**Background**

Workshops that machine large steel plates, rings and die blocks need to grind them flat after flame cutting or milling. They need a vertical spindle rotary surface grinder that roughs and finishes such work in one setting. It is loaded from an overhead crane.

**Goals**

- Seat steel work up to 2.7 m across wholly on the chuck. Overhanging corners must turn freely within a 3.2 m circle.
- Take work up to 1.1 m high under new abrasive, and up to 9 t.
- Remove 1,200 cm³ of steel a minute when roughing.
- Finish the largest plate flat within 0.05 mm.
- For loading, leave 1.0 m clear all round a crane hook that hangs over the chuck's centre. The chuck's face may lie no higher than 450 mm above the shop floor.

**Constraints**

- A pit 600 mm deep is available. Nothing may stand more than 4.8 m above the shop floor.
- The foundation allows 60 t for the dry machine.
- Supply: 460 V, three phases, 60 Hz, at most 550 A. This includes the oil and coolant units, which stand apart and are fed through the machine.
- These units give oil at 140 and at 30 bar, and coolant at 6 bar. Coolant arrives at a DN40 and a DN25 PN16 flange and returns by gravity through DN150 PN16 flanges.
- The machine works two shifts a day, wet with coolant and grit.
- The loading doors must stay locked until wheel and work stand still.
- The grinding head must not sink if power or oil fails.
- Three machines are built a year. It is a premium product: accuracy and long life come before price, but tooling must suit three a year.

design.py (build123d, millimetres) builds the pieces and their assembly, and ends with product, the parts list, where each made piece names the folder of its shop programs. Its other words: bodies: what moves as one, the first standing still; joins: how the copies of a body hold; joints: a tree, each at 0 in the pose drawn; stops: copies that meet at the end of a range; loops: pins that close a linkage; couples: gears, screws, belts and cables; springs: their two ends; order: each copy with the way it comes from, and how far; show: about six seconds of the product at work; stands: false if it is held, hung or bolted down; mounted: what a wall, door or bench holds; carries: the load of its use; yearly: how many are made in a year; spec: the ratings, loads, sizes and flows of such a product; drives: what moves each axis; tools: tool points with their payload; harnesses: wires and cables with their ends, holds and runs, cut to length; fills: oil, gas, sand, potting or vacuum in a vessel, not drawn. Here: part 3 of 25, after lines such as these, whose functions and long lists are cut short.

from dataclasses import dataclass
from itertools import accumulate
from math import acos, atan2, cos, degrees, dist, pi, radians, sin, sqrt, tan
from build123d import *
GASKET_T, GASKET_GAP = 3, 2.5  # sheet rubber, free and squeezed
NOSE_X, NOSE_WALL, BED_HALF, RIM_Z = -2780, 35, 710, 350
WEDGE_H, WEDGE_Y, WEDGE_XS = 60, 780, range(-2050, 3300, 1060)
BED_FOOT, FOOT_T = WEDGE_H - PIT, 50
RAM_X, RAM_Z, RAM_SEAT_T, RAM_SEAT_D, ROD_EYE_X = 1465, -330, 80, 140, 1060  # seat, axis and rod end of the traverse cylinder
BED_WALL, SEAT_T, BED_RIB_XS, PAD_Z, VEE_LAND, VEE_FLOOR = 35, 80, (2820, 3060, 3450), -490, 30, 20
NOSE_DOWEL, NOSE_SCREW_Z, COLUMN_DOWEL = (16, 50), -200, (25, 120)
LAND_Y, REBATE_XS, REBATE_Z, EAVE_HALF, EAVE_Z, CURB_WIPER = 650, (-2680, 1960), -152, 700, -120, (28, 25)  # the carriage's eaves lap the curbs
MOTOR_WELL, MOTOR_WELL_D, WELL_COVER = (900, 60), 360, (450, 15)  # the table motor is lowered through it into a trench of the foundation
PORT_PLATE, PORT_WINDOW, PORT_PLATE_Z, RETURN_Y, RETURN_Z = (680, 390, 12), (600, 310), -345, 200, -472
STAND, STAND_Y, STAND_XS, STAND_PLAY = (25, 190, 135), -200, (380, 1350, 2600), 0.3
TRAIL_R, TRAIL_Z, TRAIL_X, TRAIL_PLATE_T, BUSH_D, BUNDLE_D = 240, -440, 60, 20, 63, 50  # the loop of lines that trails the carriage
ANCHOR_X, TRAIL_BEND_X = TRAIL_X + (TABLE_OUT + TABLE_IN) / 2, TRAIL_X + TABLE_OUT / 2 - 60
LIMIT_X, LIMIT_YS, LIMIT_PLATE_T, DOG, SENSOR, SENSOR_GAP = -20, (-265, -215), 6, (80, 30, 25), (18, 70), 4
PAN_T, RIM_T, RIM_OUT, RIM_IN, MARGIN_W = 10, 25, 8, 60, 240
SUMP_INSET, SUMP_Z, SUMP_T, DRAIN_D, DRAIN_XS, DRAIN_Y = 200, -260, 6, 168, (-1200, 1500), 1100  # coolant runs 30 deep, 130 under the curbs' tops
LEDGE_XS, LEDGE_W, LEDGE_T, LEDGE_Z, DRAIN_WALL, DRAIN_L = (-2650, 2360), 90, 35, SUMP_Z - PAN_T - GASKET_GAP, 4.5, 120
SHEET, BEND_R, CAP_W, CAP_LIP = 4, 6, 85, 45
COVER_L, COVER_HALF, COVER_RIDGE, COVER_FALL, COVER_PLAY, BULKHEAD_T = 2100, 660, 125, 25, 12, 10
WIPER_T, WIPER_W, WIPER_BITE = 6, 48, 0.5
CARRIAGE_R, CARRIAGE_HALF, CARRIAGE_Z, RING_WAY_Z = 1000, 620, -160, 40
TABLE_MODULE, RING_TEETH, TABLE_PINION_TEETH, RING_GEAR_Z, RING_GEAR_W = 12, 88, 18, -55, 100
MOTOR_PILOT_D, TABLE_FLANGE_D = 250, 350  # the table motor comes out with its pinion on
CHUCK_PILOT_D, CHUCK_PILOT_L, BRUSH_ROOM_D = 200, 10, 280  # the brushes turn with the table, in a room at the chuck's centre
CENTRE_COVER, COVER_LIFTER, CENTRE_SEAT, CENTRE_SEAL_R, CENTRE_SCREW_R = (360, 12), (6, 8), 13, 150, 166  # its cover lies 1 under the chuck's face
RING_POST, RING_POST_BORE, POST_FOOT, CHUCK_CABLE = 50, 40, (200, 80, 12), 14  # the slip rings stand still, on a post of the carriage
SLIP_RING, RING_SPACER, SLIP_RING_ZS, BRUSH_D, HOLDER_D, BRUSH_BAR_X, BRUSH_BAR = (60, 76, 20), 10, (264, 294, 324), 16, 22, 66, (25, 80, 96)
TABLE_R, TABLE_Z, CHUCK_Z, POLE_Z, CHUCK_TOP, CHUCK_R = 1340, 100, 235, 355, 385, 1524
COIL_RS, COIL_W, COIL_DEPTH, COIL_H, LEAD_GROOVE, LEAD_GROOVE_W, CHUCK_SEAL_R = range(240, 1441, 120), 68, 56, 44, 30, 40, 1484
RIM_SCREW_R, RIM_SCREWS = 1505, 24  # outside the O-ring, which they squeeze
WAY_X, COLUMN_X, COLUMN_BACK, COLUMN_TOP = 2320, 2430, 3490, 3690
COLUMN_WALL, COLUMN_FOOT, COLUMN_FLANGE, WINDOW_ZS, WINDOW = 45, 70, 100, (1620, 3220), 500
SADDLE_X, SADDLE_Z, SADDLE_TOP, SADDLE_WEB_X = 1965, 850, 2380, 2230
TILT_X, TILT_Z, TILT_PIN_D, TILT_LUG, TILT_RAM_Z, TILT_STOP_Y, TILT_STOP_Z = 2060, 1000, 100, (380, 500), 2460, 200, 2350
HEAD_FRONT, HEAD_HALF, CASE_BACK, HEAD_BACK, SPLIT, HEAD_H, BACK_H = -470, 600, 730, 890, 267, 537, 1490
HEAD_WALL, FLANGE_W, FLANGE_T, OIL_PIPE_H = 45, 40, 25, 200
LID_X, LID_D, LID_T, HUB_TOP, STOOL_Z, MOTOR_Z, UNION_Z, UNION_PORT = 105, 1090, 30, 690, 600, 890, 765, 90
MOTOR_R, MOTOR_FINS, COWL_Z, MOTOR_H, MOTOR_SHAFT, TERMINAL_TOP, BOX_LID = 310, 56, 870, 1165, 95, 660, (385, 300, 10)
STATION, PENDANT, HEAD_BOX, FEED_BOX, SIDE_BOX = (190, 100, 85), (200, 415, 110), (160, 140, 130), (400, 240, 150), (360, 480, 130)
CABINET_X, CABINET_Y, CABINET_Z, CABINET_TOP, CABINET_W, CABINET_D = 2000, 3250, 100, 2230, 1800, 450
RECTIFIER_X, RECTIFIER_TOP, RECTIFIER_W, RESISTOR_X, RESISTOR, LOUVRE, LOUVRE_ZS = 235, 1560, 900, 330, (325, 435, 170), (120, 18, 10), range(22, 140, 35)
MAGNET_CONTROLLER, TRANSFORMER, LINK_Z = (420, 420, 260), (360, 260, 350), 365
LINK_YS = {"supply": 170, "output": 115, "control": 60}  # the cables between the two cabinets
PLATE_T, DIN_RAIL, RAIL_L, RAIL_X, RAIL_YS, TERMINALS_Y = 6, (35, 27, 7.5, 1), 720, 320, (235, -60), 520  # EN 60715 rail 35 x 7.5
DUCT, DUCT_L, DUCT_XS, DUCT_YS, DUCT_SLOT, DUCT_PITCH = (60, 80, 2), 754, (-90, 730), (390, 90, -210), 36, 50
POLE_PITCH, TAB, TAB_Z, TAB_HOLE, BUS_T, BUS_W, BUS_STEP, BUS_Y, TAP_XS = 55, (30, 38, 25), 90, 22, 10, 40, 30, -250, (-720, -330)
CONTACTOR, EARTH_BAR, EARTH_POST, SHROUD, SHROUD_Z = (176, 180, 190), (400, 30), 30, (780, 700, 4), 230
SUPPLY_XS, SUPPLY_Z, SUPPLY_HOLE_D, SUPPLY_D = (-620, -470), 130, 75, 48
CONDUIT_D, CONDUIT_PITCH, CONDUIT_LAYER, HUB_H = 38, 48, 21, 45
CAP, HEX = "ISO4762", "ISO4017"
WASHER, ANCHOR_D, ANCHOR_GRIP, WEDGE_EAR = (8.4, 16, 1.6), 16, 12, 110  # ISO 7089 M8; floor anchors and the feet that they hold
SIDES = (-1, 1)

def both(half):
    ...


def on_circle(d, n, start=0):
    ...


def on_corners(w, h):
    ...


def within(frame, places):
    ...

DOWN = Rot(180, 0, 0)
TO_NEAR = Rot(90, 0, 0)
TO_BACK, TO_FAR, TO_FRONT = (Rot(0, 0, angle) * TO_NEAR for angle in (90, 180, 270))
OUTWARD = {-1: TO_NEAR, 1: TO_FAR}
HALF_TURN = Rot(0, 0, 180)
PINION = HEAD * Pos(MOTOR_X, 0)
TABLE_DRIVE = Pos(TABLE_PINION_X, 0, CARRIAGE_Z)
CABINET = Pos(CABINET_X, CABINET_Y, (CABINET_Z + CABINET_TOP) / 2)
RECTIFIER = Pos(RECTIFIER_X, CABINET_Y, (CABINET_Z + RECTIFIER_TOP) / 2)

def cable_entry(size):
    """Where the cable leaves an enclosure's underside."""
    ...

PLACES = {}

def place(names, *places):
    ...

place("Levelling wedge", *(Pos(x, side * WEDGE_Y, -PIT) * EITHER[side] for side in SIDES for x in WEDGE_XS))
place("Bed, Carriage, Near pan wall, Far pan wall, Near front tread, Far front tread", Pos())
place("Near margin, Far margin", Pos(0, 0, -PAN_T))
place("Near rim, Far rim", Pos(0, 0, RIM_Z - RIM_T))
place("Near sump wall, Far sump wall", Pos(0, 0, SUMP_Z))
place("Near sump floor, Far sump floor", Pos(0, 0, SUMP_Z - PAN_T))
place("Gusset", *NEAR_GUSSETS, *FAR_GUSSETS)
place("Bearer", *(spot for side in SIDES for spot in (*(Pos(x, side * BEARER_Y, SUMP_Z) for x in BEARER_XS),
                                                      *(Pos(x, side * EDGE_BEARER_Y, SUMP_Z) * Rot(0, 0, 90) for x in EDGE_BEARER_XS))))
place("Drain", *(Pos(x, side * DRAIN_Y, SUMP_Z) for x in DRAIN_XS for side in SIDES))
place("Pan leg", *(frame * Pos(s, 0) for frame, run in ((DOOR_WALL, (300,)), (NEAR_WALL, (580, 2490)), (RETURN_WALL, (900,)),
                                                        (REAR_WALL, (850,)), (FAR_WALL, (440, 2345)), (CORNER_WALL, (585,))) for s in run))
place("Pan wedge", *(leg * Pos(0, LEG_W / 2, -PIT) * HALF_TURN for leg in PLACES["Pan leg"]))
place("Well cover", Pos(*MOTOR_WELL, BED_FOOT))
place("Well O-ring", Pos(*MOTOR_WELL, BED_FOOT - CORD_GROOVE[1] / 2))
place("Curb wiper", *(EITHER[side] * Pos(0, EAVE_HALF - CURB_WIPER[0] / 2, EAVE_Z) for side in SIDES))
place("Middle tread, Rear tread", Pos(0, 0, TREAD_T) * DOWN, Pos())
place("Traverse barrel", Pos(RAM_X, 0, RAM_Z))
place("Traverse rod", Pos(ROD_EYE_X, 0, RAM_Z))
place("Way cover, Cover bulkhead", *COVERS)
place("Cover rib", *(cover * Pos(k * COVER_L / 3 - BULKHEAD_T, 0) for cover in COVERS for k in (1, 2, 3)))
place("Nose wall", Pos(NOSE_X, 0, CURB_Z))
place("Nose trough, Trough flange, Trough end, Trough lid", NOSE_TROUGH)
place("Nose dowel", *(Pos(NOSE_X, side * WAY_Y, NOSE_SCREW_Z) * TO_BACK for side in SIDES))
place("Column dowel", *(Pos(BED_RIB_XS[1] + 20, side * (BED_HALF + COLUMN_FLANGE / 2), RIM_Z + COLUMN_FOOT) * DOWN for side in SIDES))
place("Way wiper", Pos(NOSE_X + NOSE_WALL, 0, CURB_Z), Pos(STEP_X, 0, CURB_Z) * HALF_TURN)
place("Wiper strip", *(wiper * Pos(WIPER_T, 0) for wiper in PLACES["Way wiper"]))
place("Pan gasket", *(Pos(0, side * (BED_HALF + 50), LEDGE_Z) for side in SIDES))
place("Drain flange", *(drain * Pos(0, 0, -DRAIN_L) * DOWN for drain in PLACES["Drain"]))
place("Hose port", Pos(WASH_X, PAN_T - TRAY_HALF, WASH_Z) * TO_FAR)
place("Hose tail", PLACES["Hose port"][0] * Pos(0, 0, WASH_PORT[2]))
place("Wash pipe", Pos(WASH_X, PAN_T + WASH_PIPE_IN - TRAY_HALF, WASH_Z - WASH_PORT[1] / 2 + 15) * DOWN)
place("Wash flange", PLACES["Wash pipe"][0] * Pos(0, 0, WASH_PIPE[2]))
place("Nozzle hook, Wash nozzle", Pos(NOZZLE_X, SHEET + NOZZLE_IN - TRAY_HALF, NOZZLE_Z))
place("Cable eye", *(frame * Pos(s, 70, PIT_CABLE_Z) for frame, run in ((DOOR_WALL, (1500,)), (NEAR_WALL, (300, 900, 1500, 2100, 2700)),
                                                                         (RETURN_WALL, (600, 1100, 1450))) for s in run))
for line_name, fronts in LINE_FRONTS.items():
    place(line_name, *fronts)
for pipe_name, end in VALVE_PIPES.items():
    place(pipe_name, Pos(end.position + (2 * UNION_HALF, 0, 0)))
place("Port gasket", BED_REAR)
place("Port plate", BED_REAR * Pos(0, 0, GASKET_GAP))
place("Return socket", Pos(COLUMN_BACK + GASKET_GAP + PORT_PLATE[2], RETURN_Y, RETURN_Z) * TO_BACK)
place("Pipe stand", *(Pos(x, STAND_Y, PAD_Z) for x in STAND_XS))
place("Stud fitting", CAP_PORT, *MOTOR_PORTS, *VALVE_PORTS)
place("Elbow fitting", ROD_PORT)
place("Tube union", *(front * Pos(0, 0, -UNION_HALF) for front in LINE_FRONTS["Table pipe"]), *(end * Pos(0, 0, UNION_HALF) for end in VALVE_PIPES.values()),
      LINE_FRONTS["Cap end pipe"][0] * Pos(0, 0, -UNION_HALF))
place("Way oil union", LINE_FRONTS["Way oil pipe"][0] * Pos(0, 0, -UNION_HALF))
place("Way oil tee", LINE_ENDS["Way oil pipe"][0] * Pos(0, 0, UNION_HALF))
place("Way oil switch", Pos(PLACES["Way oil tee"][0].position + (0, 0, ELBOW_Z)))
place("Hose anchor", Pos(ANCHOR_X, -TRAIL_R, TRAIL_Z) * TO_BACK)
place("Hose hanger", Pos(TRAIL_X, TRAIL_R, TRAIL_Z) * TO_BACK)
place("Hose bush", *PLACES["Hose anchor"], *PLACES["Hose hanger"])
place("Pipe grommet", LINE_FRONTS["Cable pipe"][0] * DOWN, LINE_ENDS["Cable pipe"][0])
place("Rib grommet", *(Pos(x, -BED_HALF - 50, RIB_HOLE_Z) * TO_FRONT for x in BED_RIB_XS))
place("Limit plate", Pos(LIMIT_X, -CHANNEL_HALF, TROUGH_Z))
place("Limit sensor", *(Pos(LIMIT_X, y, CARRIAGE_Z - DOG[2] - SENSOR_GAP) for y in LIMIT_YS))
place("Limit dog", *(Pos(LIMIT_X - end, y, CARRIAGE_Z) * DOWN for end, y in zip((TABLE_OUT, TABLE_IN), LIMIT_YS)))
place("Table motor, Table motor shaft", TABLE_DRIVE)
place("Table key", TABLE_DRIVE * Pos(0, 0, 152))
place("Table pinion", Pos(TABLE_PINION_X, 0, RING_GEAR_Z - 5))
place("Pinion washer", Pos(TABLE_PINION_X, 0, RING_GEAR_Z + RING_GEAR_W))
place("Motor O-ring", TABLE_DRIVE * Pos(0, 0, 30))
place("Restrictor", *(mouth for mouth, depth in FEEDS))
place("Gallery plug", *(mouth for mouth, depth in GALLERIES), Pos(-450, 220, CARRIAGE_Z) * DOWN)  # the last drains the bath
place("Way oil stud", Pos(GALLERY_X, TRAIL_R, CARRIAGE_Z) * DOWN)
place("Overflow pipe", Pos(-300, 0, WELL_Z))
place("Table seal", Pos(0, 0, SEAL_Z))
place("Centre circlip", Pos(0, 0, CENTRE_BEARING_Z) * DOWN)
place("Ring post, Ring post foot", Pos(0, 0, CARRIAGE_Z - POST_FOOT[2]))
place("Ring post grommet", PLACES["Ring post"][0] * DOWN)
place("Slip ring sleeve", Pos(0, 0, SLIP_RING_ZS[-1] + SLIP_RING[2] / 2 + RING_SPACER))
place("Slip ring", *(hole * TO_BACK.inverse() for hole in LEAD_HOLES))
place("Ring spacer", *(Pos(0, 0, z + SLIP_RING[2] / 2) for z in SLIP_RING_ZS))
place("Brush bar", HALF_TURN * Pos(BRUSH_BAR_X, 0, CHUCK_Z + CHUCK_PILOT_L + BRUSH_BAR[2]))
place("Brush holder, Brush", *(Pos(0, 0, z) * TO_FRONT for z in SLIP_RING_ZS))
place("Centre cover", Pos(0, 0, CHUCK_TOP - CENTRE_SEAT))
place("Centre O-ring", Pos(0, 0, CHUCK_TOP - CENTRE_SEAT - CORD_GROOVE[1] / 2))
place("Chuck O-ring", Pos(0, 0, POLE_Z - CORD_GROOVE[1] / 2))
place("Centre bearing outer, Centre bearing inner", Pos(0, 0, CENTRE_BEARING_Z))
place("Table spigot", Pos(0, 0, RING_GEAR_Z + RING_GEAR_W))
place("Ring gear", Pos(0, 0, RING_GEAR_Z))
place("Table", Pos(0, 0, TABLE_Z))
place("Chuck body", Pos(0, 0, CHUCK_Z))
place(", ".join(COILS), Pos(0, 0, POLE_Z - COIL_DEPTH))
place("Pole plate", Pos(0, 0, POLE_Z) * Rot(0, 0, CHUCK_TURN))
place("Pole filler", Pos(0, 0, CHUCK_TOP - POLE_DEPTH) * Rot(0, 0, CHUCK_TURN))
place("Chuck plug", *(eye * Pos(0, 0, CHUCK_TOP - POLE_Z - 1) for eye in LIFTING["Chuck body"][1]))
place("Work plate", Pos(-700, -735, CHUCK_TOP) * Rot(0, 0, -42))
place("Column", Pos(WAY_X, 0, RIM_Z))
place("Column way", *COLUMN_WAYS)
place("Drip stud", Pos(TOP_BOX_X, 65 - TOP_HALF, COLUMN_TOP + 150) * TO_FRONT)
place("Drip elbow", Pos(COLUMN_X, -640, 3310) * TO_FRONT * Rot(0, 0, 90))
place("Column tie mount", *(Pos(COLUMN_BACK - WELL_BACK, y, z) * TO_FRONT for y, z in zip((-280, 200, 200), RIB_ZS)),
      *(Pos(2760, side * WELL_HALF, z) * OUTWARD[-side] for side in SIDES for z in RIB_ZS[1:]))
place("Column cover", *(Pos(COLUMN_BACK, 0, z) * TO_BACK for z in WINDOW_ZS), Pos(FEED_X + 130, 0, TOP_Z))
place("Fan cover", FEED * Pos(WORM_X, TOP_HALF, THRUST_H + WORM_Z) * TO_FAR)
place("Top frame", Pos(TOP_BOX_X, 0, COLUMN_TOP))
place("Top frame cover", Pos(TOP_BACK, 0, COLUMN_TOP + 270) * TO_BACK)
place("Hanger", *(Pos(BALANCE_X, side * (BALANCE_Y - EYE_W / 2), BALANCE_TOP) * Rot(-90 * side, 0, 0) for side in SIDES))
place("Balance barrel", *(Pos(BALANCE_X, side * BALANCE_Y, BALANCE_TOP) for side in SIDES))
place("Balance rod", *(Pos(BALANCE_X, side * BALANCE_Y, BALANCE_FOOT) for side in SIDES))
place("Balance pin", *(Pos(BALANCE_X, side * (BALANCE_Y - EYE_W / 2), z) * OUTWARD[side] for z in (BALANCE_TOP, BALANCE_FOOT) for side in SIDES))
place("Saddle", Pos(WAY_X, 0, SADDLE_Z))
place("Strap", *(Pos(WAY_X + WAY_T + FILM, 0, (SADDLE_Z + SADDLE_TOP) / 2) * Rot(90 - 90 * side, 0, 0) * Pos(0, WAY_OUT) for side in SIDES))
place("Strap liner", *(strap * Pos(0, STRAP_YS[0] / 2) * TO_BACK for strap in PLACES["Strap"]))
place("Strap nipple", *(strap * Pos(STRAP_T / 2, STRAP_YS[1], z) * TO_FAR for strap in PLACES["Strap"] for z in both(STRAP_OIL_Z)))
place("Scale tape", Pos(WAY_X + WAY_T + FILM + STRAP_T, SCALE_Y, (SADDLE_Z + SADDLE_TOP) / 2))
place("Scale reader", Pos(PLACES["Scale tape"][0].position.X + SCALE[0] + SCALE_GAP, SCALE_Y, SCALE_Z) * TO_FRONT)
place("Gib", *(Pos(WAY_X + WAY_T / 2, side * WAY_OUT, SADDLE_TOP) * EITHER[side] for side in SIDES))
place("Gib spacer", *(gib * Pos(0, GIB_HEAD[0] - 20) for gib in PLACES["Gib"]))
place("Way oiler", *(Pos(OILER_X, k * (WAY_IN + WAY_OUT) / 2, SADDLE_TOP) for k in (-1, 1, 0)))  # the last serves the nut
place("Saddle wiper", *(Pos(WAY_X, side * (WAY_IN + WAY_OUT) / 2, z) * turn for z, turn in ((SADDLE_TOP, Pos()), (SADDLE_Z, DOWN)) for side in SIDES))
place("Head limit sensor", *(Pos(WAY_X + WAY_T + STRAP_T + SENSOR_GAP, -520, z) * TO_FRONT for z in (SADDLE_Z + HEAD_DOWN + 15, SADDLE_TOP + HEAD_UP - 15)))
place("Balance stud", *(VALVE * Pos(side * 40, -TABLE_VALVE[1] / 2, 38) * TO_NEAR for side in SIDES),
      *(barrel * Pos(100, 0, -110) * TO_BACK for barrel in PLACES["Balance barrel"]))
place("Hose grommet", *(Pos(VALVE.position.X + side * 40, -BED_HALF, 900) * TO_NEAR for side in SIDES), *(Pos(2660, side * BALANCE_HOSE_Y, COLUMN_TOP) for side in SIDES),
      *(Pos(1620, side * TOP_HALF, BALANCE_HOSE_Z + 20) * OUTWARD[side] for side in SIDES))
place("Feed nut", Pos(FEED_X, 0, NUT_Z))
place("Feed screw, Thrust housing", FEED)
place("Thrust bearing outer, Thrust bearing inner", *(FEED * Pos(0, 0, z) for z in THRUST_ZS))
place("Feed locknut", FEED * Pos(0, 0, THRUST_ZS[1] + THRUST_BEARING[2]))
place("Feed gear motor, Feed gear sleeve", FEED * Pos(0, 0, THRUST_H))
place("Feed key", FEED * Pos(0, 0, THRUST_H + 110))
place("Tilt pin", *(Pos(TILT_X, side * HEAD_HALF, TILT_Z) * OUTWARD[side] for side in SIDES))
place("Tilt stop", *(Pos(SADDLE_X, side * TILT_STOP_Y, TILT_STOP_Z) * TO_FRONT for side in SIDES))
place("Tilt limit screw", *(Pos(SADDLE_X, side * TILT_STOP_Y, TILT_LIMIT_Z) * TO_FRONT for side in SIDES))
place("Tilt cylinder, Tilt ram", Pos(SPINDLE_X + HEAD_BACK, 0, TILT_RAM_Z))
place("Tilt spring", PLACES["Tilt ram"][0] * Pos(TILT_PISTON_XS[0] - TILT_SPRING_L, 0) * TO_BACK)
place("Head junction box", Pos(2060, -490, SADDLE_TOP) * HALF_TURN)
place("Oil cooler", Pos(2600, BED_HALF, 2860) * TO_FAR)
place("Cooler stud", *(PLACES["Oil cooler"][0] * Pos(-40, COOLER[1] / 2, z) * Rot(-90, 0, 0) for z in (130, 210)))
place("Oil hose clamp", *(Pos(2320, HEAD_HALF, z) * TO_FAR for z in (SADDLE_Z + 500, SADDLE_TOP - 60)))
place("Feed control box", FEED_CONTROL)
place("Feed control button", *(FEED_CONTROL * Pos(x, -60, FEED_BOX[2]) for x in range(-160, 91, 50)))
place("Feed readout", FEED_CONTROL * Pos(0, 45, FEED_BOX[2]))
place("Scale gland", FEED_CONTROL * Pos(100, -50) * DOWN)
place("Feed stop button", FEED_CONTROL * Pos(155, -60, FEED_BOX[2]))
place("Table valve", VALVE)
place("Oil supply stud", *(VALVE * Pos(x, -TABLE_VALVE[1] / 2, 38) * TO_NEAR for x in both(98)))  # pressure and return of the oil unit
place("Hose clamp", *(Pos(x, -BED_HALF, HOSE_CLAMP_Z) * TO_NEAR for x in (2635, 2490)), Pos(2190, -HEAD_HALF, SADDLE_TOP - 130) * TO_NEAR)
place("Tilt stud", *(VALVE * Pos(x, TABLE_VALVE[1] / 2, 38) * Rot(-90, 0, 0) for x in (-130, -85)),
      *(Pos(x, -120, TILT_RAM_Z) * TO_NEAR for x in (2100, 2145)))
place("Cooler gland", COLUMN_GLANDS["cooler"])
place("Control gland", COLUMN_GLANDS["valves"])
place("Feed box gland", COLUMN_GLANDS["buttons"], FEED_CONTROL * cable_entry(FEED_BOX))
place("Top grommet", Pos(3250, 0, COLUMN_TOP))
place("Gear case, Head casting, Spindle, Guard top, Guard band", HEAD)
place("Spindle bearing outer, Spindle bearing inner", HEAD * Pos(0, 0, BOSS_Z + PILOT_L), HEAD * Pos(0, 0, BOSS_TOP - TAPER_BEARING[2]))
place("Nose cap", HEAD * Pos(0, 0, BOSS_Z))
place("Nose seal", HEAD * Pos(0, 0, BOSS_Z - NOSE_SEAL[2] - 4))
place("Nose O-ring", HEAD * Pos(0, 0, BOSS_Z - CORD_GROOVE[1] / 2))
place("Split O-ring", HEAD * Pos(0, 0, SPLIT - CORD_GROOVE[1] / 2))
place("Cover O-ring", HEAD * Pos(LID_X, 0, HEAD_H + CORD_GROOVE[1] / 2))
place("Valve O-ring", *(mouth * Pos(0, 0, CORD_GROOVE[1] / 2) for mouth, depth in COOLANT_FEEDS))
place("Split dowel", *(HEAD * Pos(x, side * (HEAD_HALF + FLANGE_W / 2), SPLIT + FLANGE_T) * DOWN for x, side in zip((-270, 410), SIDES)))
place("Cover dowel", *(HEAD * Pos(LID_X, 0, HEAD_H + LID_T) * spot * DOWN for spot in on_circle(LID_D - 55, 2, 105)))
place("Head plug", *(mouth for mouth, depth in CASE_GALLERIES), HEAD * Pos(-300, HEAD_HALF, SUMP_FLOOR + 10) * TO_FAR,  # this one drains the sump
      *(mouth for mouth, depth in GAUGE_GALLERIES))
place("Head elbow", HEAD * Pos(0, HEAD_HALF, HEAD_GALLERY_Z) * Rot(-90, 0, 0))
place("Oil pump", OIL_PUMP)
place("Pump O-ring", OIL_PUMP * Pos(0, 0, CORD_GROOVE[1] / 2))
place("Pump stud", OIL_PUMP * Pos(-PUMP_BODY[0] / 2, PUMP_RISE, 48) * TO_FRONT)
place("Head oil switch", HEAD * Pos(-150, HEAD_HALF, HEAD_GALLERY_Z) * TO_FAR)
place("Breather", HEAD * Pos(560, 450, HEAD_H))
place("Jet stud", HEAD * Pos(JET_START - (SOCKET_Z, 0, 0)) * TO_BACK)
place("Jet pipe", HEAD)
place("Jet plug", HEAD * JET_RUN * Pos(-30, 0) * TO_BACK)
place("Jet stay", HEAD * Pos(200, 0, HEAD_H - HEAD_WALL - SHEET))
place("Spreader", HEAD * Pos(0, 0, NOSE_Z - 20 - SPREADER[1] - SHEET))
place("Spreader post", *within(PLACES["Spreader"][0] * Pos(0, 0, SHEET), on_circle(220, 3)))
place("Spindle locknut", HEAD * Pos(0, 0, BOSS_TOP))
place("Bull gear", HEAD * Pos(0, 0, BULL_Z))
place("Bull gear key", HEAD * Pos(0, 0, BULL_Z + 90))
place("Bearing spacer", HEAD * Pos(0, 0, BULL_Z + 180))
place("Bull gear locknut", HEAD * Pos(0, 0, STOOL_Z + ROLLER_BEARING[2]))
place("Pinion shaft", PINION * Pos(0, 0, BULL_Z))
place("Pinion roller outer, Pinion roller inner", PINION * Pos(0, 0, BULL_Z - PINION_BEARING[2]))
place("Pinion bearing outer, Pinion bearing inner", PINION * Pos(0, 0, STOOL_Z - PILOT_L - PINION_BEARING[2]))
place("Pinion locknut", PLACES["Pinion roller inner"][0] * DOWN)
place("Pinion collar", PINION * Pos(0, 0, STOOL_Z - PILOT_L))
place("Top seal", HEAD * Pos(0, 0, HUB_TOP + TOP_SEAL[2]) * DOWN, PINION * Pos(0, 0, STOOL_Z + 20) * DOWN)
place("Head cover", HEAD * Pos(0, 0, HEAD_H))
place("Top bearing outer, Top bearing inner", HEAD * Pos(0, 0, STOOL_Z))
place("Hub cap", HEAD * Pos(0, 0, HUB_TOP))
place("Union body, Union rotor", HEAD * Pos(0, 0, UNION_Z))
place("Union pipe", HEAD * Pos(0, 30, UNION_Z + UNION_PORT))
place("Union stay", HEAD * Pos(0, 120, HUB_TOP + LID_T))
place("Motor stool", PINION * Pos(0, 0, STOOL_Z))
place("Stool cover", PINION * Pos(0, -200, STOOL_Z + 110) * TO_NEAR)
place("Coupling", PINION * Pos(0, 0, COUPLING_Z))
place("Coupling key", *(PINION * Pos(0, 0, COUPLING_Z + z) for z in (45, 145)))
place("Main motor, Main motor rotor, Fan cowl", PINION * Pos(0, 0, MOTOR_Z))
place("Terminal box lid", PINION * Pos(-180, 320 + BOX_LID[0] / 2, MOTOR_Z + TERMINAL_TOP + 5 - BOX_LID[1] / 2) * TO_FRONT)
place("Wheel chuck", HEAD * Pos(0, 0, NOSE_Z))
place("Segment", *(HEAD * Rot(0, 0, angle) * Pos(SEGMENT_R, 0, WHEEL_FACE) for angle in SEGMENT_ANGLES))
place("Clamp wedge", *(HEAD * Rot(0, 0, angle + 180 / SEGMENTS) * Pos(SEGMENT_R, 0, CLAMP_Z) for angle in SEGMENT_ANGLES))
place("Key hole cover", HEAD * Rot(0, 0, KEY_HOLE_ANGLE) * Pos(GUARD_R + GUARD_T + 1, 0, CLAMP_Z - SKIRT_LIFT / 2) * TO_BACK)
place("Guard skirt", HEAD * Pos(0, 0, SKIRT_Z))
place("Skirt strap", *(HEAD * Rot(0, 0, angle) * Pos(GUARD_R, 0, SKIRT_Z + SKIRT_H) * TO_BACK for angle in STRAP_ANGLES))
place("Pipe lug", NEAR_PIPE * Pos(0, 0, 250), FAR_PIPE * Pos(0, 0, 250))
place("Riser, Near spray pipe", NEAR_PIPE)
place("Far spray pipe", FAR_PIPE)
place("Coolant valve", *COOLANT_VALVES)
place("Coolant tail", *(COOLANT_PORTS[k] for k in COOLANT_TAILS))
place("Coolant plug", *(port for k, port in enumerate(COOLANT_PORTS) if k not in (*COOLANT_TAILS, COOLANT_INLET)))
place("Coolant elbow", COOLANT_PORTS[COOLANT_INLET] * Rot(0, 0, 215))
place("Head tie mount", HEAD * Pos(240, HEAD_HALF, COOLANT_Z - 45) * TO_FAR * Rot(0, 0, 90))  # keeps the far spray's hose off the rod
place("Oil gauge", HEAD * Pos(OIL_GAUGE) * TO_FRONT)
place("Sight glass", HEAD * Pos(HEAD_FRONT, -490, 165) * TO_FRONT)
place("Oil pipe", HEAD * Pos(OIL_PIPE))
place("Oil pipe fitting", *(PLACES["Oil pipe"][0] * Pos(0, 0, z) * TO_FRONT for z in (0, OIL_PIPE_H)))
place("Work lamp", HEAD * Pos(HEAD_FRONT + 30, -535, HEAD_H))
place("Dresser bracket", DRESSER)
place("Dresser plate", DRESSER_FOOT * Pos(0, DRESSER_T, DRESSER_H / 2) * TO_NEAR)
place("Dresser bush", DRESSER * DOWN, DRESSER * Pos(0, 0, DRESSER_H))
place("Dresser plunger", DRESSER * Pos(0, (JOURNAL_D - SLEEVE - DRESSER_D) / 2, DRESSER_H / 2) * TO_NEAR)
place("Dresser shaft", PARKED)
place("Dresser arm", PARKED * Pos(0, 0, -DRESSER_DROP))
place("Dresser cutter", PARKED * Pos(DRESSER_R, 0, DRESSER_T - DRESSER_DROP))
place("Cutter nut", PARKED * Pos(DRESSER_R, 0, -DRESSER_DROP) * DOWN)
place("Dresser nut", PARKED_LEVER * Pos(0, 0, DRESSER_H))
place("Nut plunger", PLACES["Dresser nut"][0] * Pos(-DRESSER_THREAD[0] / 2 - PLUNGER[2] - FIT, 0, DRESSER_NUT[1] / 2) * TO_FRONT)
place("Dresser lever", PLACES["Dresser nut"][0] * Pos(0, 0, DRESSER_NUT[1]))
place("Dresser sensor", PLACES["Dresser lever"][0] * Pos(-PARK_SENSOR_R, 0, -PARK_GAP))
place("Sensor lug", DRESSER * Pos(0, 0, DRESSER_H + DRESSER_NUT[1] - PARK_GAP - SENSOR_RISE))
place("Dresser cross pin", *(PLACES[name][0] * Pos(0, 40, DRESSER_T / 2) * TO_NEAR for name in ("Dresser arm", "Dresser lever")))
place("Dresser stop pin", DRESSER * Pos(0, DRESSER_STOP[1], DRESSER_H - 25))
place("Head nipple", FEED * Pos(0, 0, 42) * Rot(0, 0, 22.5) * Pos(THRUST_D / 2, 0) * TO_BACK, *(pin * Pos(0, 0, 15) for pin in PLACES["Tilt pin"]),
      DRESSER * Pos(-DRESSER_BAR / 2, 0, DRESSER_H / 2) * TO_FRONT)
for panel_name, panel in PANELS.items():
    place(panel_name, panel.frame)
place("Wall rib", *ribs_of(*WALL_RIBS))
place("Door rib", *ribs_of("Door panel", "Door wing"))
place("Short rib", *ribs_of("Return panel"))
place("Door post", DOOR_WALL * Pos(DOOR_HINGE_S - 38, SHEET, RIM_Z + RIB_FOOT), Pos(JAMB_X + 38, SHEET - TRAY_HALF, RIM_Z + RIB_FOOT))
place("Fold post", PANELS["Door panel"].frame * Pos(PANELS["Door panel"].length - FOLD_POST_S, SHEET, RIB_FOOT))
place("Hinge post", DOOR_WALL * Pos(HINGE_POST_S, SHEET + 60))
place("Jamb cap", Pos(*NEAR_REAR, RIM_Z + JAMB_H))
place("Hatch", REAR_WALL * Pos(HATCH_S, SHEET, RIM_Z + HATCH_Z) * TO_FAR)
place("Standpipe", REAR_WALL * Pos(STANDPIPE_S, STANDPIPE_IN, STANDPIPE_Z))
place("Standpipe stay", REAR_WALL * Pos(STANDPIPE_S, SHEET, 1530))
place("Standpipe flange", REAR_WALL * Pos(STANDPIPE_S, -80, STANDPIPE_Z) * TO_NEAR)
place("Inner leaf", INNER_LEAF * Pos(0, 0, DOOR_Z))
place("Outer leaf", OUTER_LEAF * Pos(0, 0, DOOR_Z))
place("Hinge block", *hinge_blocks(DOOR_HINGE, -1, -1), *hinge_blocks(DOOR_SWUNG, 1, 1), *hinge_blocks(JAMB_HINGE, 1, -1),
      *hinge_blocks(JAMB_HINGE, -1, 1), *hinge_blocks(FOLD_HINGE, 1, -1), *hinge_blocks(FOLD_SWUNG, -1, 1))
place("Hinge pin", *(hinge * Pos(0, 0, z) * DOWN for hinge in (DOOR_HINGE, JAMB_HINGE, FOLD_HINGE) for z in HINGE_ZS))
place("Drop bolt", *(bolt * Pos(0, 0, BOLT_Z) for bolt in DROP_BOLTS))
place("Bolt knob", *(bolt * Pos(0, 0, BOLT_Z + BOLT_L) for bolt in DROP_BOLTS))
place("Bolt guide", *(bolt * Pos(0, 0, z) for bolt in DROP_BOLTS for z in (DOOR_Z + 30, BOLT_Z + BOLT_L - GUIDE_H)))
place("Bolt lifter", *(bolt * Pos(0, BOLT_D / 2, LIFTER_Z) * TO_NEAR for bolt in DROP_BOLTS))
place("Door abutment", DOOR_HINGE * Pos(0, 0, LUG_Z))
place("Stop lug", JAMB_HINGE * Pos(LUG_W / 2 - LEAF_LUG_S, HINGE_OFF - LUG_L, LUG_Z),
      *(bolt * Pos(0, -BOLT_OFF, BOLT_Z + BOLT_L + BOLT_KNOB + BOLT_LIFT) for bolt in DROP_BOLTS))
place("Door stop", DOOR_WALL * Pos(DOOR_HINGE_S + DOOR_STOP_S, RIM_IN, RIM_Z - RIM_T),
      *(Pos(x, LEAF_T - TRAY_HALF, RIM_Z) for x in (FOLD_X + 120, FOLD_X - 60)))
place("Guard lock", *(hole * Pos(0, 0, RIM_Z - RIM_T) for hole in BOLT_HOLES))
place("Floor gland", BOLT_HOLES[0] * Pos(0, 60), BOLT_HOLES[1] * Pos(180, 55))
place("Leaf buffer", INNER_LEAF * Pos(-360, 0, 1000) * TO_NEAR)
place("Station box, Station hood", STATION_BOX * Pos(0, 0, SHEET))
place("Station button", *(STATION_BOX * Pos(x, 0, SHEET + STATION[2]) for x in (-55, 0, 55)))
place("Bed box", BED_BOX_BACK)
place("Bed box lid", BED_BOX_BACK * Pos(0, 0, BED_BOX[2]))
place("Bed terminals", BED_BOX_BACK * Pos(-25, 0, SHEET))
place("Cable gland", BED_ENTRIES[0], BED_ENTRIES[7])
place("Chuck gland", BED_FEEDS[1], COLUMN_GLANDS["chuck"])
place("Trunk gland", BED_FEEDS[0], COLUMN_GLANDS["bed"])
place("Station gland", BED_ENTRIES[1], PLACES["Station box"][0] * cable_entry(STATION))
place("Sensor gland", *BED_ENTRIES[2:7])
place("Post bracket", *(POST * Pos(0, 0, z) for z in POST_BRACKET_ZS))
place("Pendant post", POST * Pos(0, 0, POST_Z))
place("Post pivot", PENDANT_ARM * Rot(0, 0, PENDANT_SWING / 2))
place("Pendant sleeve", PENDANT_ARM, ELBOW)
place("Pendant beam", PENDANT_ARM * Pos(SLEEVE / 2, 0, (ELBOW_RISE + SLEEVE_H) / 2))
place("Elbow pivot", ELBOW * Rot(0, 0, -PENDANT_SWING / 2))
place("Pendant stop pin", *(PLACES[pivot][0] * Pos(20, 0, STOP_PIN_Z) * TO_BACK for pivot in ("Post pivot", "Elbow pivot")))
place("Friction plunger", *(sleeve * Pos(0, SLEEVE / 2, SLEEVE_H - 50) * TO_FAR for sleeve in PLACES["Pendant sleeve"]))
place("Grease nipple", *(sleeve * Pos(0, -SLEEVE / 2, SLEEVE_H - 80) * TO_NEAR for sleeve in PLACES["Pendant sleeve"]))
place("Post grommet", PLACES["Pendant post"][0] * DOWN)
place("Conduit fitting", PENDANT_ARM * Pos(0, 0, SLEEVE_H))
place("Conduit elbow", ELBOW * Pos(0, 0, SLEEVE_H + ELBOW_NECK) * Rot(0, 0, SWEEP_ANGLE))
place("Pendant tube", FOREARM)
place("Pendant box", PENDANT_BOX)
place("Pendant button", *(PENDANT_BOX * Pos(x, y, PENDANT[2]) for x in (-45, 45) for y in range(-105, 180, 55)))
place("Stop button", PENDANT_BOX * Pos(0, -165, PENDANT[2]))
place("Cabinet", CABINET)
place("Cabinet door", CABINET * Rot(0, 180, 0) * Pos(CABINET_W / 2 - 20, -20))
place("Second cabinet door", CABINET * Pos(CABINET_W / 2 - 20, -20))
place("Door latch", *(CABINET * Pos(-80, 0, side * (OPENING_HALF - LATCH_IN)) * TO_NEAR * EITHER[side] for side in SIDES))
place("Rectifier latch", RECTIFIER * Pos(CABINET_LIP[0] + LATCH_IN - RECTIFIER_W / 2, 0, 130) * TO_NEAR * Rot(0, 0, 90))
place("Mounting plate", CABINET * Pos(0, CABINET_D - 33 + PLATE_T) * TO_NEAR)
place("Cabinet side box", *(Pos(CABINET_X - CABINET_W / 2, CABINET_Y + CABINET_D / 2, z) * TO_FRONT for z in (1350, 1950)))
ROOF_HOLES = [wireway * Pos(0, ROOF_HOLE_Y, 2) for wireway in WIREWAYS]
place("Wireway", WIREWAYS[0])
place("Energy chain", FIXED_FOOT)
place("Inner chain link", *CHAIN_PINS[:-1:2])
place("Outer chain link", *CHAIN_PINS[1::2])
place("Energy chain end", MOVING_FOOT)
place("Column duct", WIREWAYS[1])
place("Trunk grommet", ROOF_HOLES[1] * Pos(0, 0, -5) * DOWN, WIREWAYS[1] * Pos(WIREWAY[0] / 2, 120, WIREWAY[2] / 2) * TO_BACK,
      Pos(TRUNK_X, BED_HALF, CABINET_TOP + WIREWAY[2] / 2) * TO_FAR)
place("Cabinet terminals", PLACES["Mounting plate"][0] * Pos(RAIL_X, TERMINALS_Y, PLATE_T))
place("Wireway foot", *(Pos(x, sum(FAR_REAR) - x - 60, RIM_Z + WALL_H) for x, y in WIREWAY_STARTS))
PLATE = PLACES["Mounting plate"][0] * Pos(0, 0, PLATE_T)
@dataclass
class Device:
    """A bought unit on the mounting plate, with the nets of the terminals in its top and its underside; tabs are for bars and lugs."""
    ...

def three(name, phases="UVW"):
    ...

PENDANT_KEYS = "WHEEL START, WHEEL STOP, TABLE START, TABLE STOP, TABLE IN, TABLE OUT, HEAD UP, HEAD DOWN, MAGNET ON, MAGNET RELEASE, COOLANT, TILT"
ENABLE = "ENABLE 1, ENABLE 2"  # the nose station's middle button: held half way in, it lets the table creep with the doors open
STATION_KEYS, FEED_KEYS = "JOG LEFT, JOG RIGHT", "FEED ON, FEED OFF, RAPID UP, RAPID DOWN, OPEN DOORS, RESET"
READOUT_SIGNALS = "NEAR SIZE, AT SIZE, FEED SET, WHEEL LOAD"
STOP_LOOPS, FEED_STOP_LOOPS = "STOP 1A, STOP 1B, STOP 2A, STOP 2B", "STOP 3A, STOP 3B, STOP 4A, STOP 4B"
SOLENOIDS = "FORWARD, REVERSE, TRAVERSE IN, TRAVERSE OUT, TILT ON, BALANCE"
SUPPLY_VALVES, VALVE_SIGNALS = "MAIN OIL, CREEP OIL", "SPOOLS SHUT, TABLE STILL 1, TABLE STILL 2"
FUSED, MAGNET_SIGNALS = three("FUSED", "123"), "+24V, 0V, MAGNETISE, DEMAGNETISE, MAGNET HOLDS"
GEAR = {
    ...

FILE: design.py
    "Line contactor": Device("contactor 460 V 265 A, coil 120 V, mirror contacts, with overload relay set to 200 A, thermistor input and load signal", 9, (176, 300, 190),
                             -640, -10, "LINE COIL, COIL N, LINE OPEN, 0V, LOGIC 24V, OVERLOAD, PTC 1, PTC 2, WHEEL LOAD, FEEDBACK 1, FEEDBACK 2", tabs=SIDES),
    "Delta contactor": Device("contactor 460 V 265 A, coil 120 V, mirror contacts", 7, CONTACTOR, -450, -70,
                              "DELTA COIL, COIL N, STAR CALL, STAR COIL, FEEDBACK 2, FEEDBACK 3", tabs=SIDES),
    "Star contactor": Device("contactor 460 V 265 A, coil 120 V, mirror contacts", 7, CONTACTOR, -260, -70,
                             "STAR COIL, COIL N, DELTA CALL, DELTA COIL, FEEDBACK 3, FEEDBACK 4", tabs=SIDES),
    "Wheel brake": Device("DC injection brake 460 V 400 A, with its fuses, contactor, star output, line interlock and two-channel standstill monitor", 9, (200, 260, 200),
                          -290, -660, "COIL 120V, STAR CALL, LINE CALL, LINE COIL, INJECT, LINE OPEN, 0V, LOGIC 24V, STANDSTILL 1, STANDSTILL 2"),
    "Control supply": Device("power supply 460 V to 24 V DC, 20 A", 1.5, (100, 125, 125), 30, RAIL_YS[0], "RAW 24V, 0V", three("SUPPLY", "123") + ", PE"),
    "Control fuses": Device("electronic circuit breaker 24 V, five channels set to 2, 4, 4, 4 and 8 A", 0.3, (54, 90, 115), 117, RAIL_YS[0],
                            "RAW 24V, 0V, +24V, LOGIC 24V", "LIVE 24V, COIL 24V, VALVE 24V"),
    "Safety relay": Device("configurable safety relay 24 V for eight two-channel inputs, with reset, two feedback loops and seven outputs, two of them timed", 0.6,
                           (112, 100, 115), 206, RAIL_YS[0], f"LOGIC 24V, 0V, {STOP_LOOPS}, {FEED_STOP_LOOPS}, DOOR 1, DOOR 2, LEAF 1, LEAF 2, {ENABLE}, GUARDS SHUT, SET UP",
                           f"COIL 24V, SAFE 24V, DRIVES, VALVE 24V, SAFE VALVES, {SUPPLY_VALVES}, OIL UNIT, RESET, OPEN DOORS, UNLOCK, STANDSTILL 1, STANDSTILL 2, "
                           f"{VALVE_SIGNALS}, FEEDBACK 1, FEEDBACK 7"),
    "Controller": Device(
        "programmable controller 24 V, 40 inputs, 24 relay outputs on three commons, two analogue inputs and one output", 1.8, (380, 110, 90), 460, RAIL_YS[0],
        f"LOGIC 24V, 0V, OVERLOAD, STANDSTILL 1, GUARDS SHUT, SET UP, MAGNET HOLDS, FEED READY, HEAD OIL, TILTED, PARKED, {PENDANT_KEYS}, {STATION_KEYS}, WAY OIL, "
        f"LIMIT OUT, LIMIT IN, {FEED_KEYS}, {READOUT_SIGNALS}, LIMIT DOWN, LIMIT UP",
        f"SAFE 24V, LINE, STAR, DELTA, RAISE, LOWER, BRAKE+, CLUTCH+, FEED RUN, PUMP, SAFE VALVES, {SOLENOIDS}, "
        "LIVE 24V, INJECT, MAGNETISE, DEMAGNETISE, LAMP+, COOL, LUBRICATE, FEED SPEED"),
    "Fuse holder": Device("fuse holder 460 V, three fuses 40 A", 0.4, (80, 110, 75), 30, RAIL_YS[1], FUSED, "L1, L2, L3"),
    "Supply breaker": Device("circuit breaker 460 V 16 A, three poles", 0.4, (54, 90, 75), 102, RAIL_YS[1], three("SUPPLY", "123"), FUSED),
    "Feed breaker": Device("circuit breaker 460 V 16 A, three poles", 0.4, (54, 90, 75), 160, RAIL_YS[1], FUSED, three("FEED", "123")),
    "Magnet breaker": Device("circuit breaker 460 V 16 A, three poles", 0.4, (54, 90, 75), 218, RAIL_YS[1], FUSED, three("MAGNET", "123")),
    "Coil relays": Device("block of three contactor relays 120 V 16 A, coils 24 V 4 W, with force-guided contacts", 0.9, (135, 90, 75), 320, RAIL_YS[1],
                          "COIL 120V, LINE CALL, STAR CALL, DELTA CALL, LINE, STAR, DELTA, 0V, FEEDBACK 4, FEEDBACK 5"),
    "Drive contactor": Device("contactor 460 V 25 A, coil 24 V, mirror contact", 0.6, (45, 90, 100), 418, RAIL_YS[1], f"{FUSED}, DRIVES, 0V, FEEDBACK 5, FEEDBACK 6",
                              three("RAPID", "123")),
    "Rapid starter": Device("reversing motor starter 460 V 16 A, coils 24 V, mirror contacts", 1.4, (90, 130, 120), 492, RAIL_YS[1],
                            f"{three('RAPID', '123')}, RAISE, LOWER, 0V, FEEDBACK 6, FEEDBACK 7", three("RAPID")),
    "Cooler starter": Device("motor starter 460 V 2.5 A, coil 24 V", 0.8, (45, 130, 120), 570, RAIL_YS[1], f"{FUSED}, COOL, 0V", three("COOLER")),
    "Pump starter": Device("motor starter 460 V 2.5 A, coil 24 V", 0.8, (45, 130, 120), 630, RAIL_YS[1], f"{FUSED}, LUBRICATE, 0V", three("OIL PUMP")),
    "Feed inverter": Device("frequency inverter 460 V 0.4 kW with safe torque off", 1.5, (110, 180, 150), 130, -420,
                            f"{three('FEED', '123')}, PE, {three('FEED')}, SAFE 24V, 0V, FEED RUN, FEED SPEED, FEED READY"),
    "Coil transformer": Device("control transformer 460 V to 120 V, 1000 VA, with fuses 5 A and 10 A, secondary earthed", 13, (150, 130, 160), 280, -400,
                               "SUPPLY 1, SUPPLY 2, PE, COIL 120V, COIL N"),
    "Magnet terminals": Device("two-tier terminal block 600 V 50 A, twelve ways", 0.6, (240, 90, 75), 565, -375,
                               f"{three('MAGNET', '123')}, PE, MAGNET+, MAGNET-, {MAGNET_SIGNALS}"),
}
RAIL_GEAR = {name: RAIL_YS.index(device.y) + 1 for name, device in GEAR.items() if device.y in RAIL_YS}
SWITCH, LINE_K, DELTA_K, STAR_K = (GEAR[name] for name in ("Main switch", "Line contactor", "Delta contactor", "Star contactor"))
POLES = (-1, 0, 1)


def tiered(spot, z=0):
    """A place on each of three bars, which lie a pole apart and one over the other."""
    return [PLATE * spot * Pos(pole * POLE_PITCH, 0, (pole + 1) * BUS_STEP + z) for pole in POLES]


BUS_JOINTS, LINK_JOINTS = [SWITCH.tab(1), LINE_K.tab(-1), DELTA_K.tab(-1)], [DELTA_K.tab(1), STAR_K.tab(1)]
BUS_TAPS, LUG_T, LINK_RISE, LINK_TAIL = [Pos(x, BUS_Y - y, TAB_Z) for x in TAP_XS for y in (40, 68)], 3, 55, 95
for device_name, device in GEAR.items():
    place(device_name, PLATE * Pos(device.x, device.y))
place("DIN rail", *(PLATE * Pos(RAIL_X, y) for y in RAIL_YS))
place("Wiring duct", *(PLATE * Pos(RAIL_X, y) for y in DUCT_YS), *(PLATE * Pos(x, DUCT_YS[1]) * Rot(0, 0, 90) for x in DUCT_XS))
place("Duct lid", *(duct * Pos(0, 0, DUCT[1]) for duct in PLACES["Wiring duct"]))
place("Bus bar", *tiered(Pos(0, BUS_Y, TAB_Z)))
place("Delta link", *tiered(DELTA_K.tab(1)))
place("Star bridge", PLATE * STAR_K.tab(-1))
place("Earth bar", PLATE * Pos(-330, -870, EARTH_POST))
place("Bus post", *(tiered(spot, -n * BUS_STEP)[k] for k, n in ((2, 1), (2, 2), (1, 1)) for spot in BUS_JOINTS + LINK_JOINTS),
      *(PLACES["Earth bar"][0] * Pos(x, 0, -EARTH_POST) for x in both(EARTH_BAR[0] / 2 - 20)))
place("Shroud", PLATE * Pos(-490, -80, SHROUD_Z))
place("Shroud post", *(PLATE * Pos(x, y) for x in (-755, -205) for y in (-372, 190)))
place("Switch bezel, Switch handle", PLATE * Pos(-CABINET_W / 2, SWITCH.y, 110) * TO_FRONT)
place("Supply grommet", *(PLATE * Pos(x, (CABINET_Z - CABINET_TOP) / 2, SUPPLY_Z) * TO_NEAR for x in SUPPLY_XS))
place("Branch grommet", *(box * Pos(0, -140, -3) * DOWN for box in PLACES["Cabinet side box"]))
ROOF_GRID = [Pos(i * CONDUIT_PITCH, j * CONDUIT_PITCH) for i in POLES for j in SIDES] + [Pos()]
LEAD_HOLES_IN_ROOF = within(ROOF_HOLES[0], ROOF_GRID)
place("Lead grommet", *(hole * Pos(0, 0, -5) * DOWN for hole in LEAD_HOLES_IN_ROOF))
EARTH_STUDS = [CABINET * Pos(side * (CABINET_W / 2 - 3), 120, z) * (TO_BACK if side < 0 else TO_FRONT) for side, z in ((-1, -150), (1, -150), (-1, -900), (-1, -60), (-1, 500))]
DOOR_STUD = Pos(-180, -3) * TO_FAR

# The chuck's rectifier stands beside the cabinet, with its discharge resistor on the roof.
place("Rectifier cabinet", RECTIFIER)
place("Rectifier door", RECTIFIER * Pos(RECTIFIER_W / 2 - 20, -20))
place("Magnet controller", RECTIFIER * Pos(0, CABINET_D - 30, 250) * TO_NEAR)
place("Chuck transformer", Pos(RECTIFIER_X - 120, CABINET_Y + 260, CABINET_Z + 3))
place("Discharge resistor", Pos(RESISTOR_X, CABINET_Y + CABINET_D / 2, RECTIFIER_TOP))
RESISTOR_LEAD = PLACES["Discharge resistor"][0] * Pos(95, 0, RESISTOR[2] - 35) * DOWN
place("Resistor gland", RESISTOR_LEAD * Pos(0, 0, RESISTOR[2] - 32))
for link_name, link_y in LINK_YS.items():
    place(f"Rectifier {link_name} gland", Pos(CABINET_X - CABINET_W / 2, CABINET_Y + link_y, LINK_Z) * TO_FRONT,
          Pos(RECTIFIER_X + RECTIFIER_W / 2, CABINET_Y + link_y, LINK_Z) * TO_BACK)
CABINET_HUBS, LINK_HUBS = ([PLACES[f"Rectifier {name} gland"][k] for name in LINK_YS] for k in (0, 1))
RECTIFIER_HUBS = LINK_HUBS + PLACES["Resistor gland"]
RECTIFIER_STUDS = [RECTIFIER * Pos(side * (RECTIFIER_W / 2 - 3), 120, -150) * turn for side, turn in zip(SIDES, (TO_BACK, TO_FRONT))]
place("Cabinet tie mount", *(Pos(CABINET_X + x, CABINET_Y + LINK_YS["output"], CABINET_Z + 3) * Rot(0, 0, 90) for x in (200, -350)))

# The motor's terminal box is the head's junction too.
MOTOR_BOX_FLOOR = PINION * Pos(-45, 400, MOTOR_Z + TERMINAL_TOP - 290)
place("Lamp gland", MOTOR_BOX_FLOOR * Pos(-60, 70) * DOWN)
place("Pump gland", MOTOR_BOX_FLOOR * Pos(30, 15) * DOWN)
place("Head gland", *(MOTOR_BOX_FLOOR * Pos(x, 70) * DOWN for x in (0, 60)),
      *(PLACES["Head junction box"][0] * cable_entry(HEAD_BOX) * Pos(x, 0) for x in both(30)), PLACES["Head junction box"][0] * Pos(0, 0, 45) * HALF_TURN * cable_entry(HEAD_BOX))
TILT_SOCKET = Pos(2045, -120, SADDLE_TOP + 45) * TO_NEAR
place("Cable clip", *(Pos(SADDLE_X + 18, y, SADDLE_TOP) for y in (-230, -70, 200, 480)), *(Pos(TILT_X, -HEAD_HALF, z) * TO_NEAR for z in (1300, 1780, 2260)))


# ---------------------------------------------------------------- Screws

@dataclass
class Screws:
    """A set of like screws: each place lies under a head, sunk below the face."""
    kind: str
    d: int
    length: int
    grip: float
    places: list
    sunk: float = 0

    @property
    def size(self):
        return self.kind, self.d, self.length

    @property
    def name(self):
        return f"{'Cap' if self.kind == CAP else 'Hex'} screw M{self.d}x{self.length}"


def on_each(name, places):
    return [frame * place for frame in PLACES[name] for place in places]


def ears(size):
    """The four fixing holes of an enclosure."""
    return within(Pos(0, 0, SHEET), on_corners(size[0] - 40, size[1] + 28))


def round_edge(w, h):
    return on_corners(w, h) + [Pos(side * w / 2, 0) for side in SIDES] + [Pos(0, side * h / 2) for side in SIDES]


COLUMN_SCREWS = ([(x, side * (BED_HALF + COLUMN_FLANGE / 2)) for side in SIDES for x in range(2700, 3500, 240)]
                 + [(COLUMN_BACK + COLUMN_FLANGE / 2, y) for y in range(-540, 541, 360)] + [(COLUMN_X - COLUMN_FLANGE / 2, side * 620) for side in SIDES])
SPLIT_SCREWS = ([(x, side * (HEAD_HALF + FLANGE_W / 2)) for side in SIDES for x in (-380, -160, 60, 300, 520)]
                + [(HEAD_FRONT - FLANGE_W / 2, y) for y in range(-450, 451, 300)])
WIPER_SCREWS = ([(y, COVER_RIDGE + 31 - COVER_FALL * abs(y) / COVER_HALF) for y in range(-600, 601, 240)]
                + [(side * (COVER_HALF + 31), 30) for side in SIDES])
PORT_SCREWS = ([(x, side * (PORT_PLATE[1] / 2 - 20)) for x in range(-320, 321, 160) for side in SIDES]
               + [(side * (PORT_PLATE[0] / 2 - 20), 0) for side in SIDES])

COVER_SCREWS = on_each("Column cover", within(Pos(0, 0, SHEET), on_corners(WINDOW + 30, WINDOW + 30)))
SUMP_WALL_SCREWS = [(-2660, NOSE_SCREW_Z), (2320, NOSE_SCREW_Z), (2320, -70)]
# Screws in the table, saddle, head and wheel are set with thread-locking compound, those through the pan's wall with sealant
SCREWS = {
    "Wedge screw": Screws(CAP, 24, 90, FOOT_T, on_each("Levelling wedge", [Pos(0, 0, WEDGE_H + FOOT_T)])),
    "Traverse flange screw": Screws(CAP, 20, 80, 45, within(Pos(RAM_X - 45, 0, RAM_Z) * TO_FRONT, on_corners(190, 110))),
    "Rod end screw": Screws(CAP, 36, 130, 70, [Pos(ROD_EYE_X, 0, RAM_Z + 120)]),
    "Pan screw": Screws(HEX, 16, 35, PAN_T + GASKET_GAP, [Pos(x, side * (BED_HALF + 50), SUMP_Z) for side in SIDES for x in range(LEDGE_XS[0] + 30, LEDGE_XS[1], 450)]),
    "Sump wall screw": Screws(HEX, 12, 25, SUMP_T, [Pos(x, side * (BED_HALF + SUMP_T), z) * OUTWARD[side] for side in SIDES for x, z in SUMP_WALL_SCREWS]),
    "Well cover screw": Screws(HEX, 10, 30, WELL_COVER[1], on_each("Well cover", within(Pos(0, 0, -WELL_COVER[1]) * DOWN, on_circle(WELL_COVER[0] - 35, 6)))),
    "Curb wiper screw": Screws(CAP, 8, 30, CURB_WIPER[1] - 9, on_each("Curb wiper", [Pos(x, 0, 9 - CURB_WIPER[1]) * DOWN for x in range(-900, 901, 600)]), sunk=9),
    "Way cover screw": Screws(CAP, 12, 55, 30, on_each("Way cover", [Pos(-30, side * 580, 85) * TO_FRONT for side in SIDES])),
    "Nose wall screw": Screws(CAP, 20, 80, NOSE_WALL + PAN_T, [Pos(NOSE_X - PAN_T, y, NOSE_SCREW_Z) * TO_FRONT for y in range(-600, 601, 240)]),
    "Wiper screw": Screws(CAP, 8, 30, WIPER_T + SHEET, on_each("Wiper strip", [Pos(SHEET, y, z) * TO_BACK for y, z in WIPER_SCREWS])),
    "Port plate screw": Screws(HEX, 10, 30, PORT_PLATE[2] + GASKET_GAP, on_each("Port plate", [Pos(x, y, PORT_PLATE[2]) for x, y in PORT_SCREWS])),
    "Pipe stand screw": Screws(CAP, 8, 160, STAND[2] + WASHER[2], on_each("Pipe stand", [Pos(0, y, STAND[2] + WASHER[2]) for y in (-10, 83)])),
    "Hose anchor screw": Screws(CAP, 10, 40, 25, [Pos(ANCHOR_X + TRAIL_PLATE_T / 2, y - TRAIL_R, PAD_Z + 25) for y in (80, 125)]),
    "Hose hanger screw": Screws(CAP, 10, 40, 25, [Pos(TRAIL_X + TRAIL_PLATE_T / 2, y + TRAIL_R, CARRIAGE_Z - 25) * DOWN for y in both(69)]),
    "Limit plate screw": Screws(CAP, 8, 16, LIMIT_PLATE_T, on_each("Limit plate", [Pos(x, -25, LIMIT_PLATE_T) for x in both(22)])),
    "Limit dog screw": Screws(CAP, 8, 30, DOG[2] - 9, on_each("Limit dog", [Pos(x, 0, DOG[2] - 9) for x in both(25)]), sunk=9),
    "Ring post screw": Screws(HEX, 10, 30, POST_FOOT[2], on_each("Ring post foot", [Pos(x, 0) * DOWN for x in both(POST_FOOT[0] / 2 - 18)])),
    "Brush bar screw": Screws(CAP, 10, 110, BRUSH_BAR[2], on_each("Brush bar", [Pos(0, y) for y in both(BRUSH_BAR[1] / 2 - 12)])),
    "Centre cover screw": Screws(CAP, 6, 12, CENTRE_COVER[1] - 6.5, on_each("Centre cover", within(Pos(0, 0, CENTRE_COVER[1] - 6.5), on_circle(2 * CENTRE_SCREW_R, 6))),
                                 sunk=6.5),
    "Pinion screw": Screws(HEX, 20, 55, 13, on_each("Pinion washer", [Pos(0, 0, 12)])),
    "Chuck earth screw": Screws(CAP, 6, 12, 1.5, [Pos(BRUSH_ROOM_D / 2 + 25, 0, POLE_Z - LEAD_GROOVE + 1.5)]),
    "Table motor screw": Screws(CAP, 16, 55, 25, within(TABLE_DRIVE * Pos(0, 0, -25) * DOWN, on_circle(TABLE_FLANGE_D - 40, 6, 30))),
    "Spigot screw": Screws(CAP, 16, 55, 18, within(Pos(0, 0, RING_GEAR_Z + RING_GEAR_W - 18) * DOWN, on_circle(280, 6))),
    "Ring gear screw": Screws(CAP, 20, 110, 78, within(Pos(0, 0, RING_GEAR_Z + 22) * DOWN, on_circle(900, 8)), sunk=22),
    "Chuck screw": Screws(CAP, 24, 90, 60, within(Pos(0, 0, CHUCK_Z - 60) * DOWN, on_circle(2470, 8))),
    "Pole plate screw": Screws(CAP, 16, 100, 84, [Pos(0, 0, POLE_Z - 84) * DOWN * spot for k, count in ((1, 4), (6, 8))
                                                 for spot in on_circle(COIL_RS[k] + COIL_RS[k + 1], count, 22.5)], sunk=36),
    "Chuck rim screw": Screws(CAP, 12, 55, 39, within(Pos(0, 0, POLE_Z - 39) * DOWN, on_circle(2 * RIM_SCREW_R, RIM_SCREWS)), sunk=32),
    "Column screw": Screws(HEX, 36, 130, COLUMN_FOOT, [Pos(x, y, RIM_Z + COLUMN_FOOT) for x, y in COLUMN_SCREWS]),
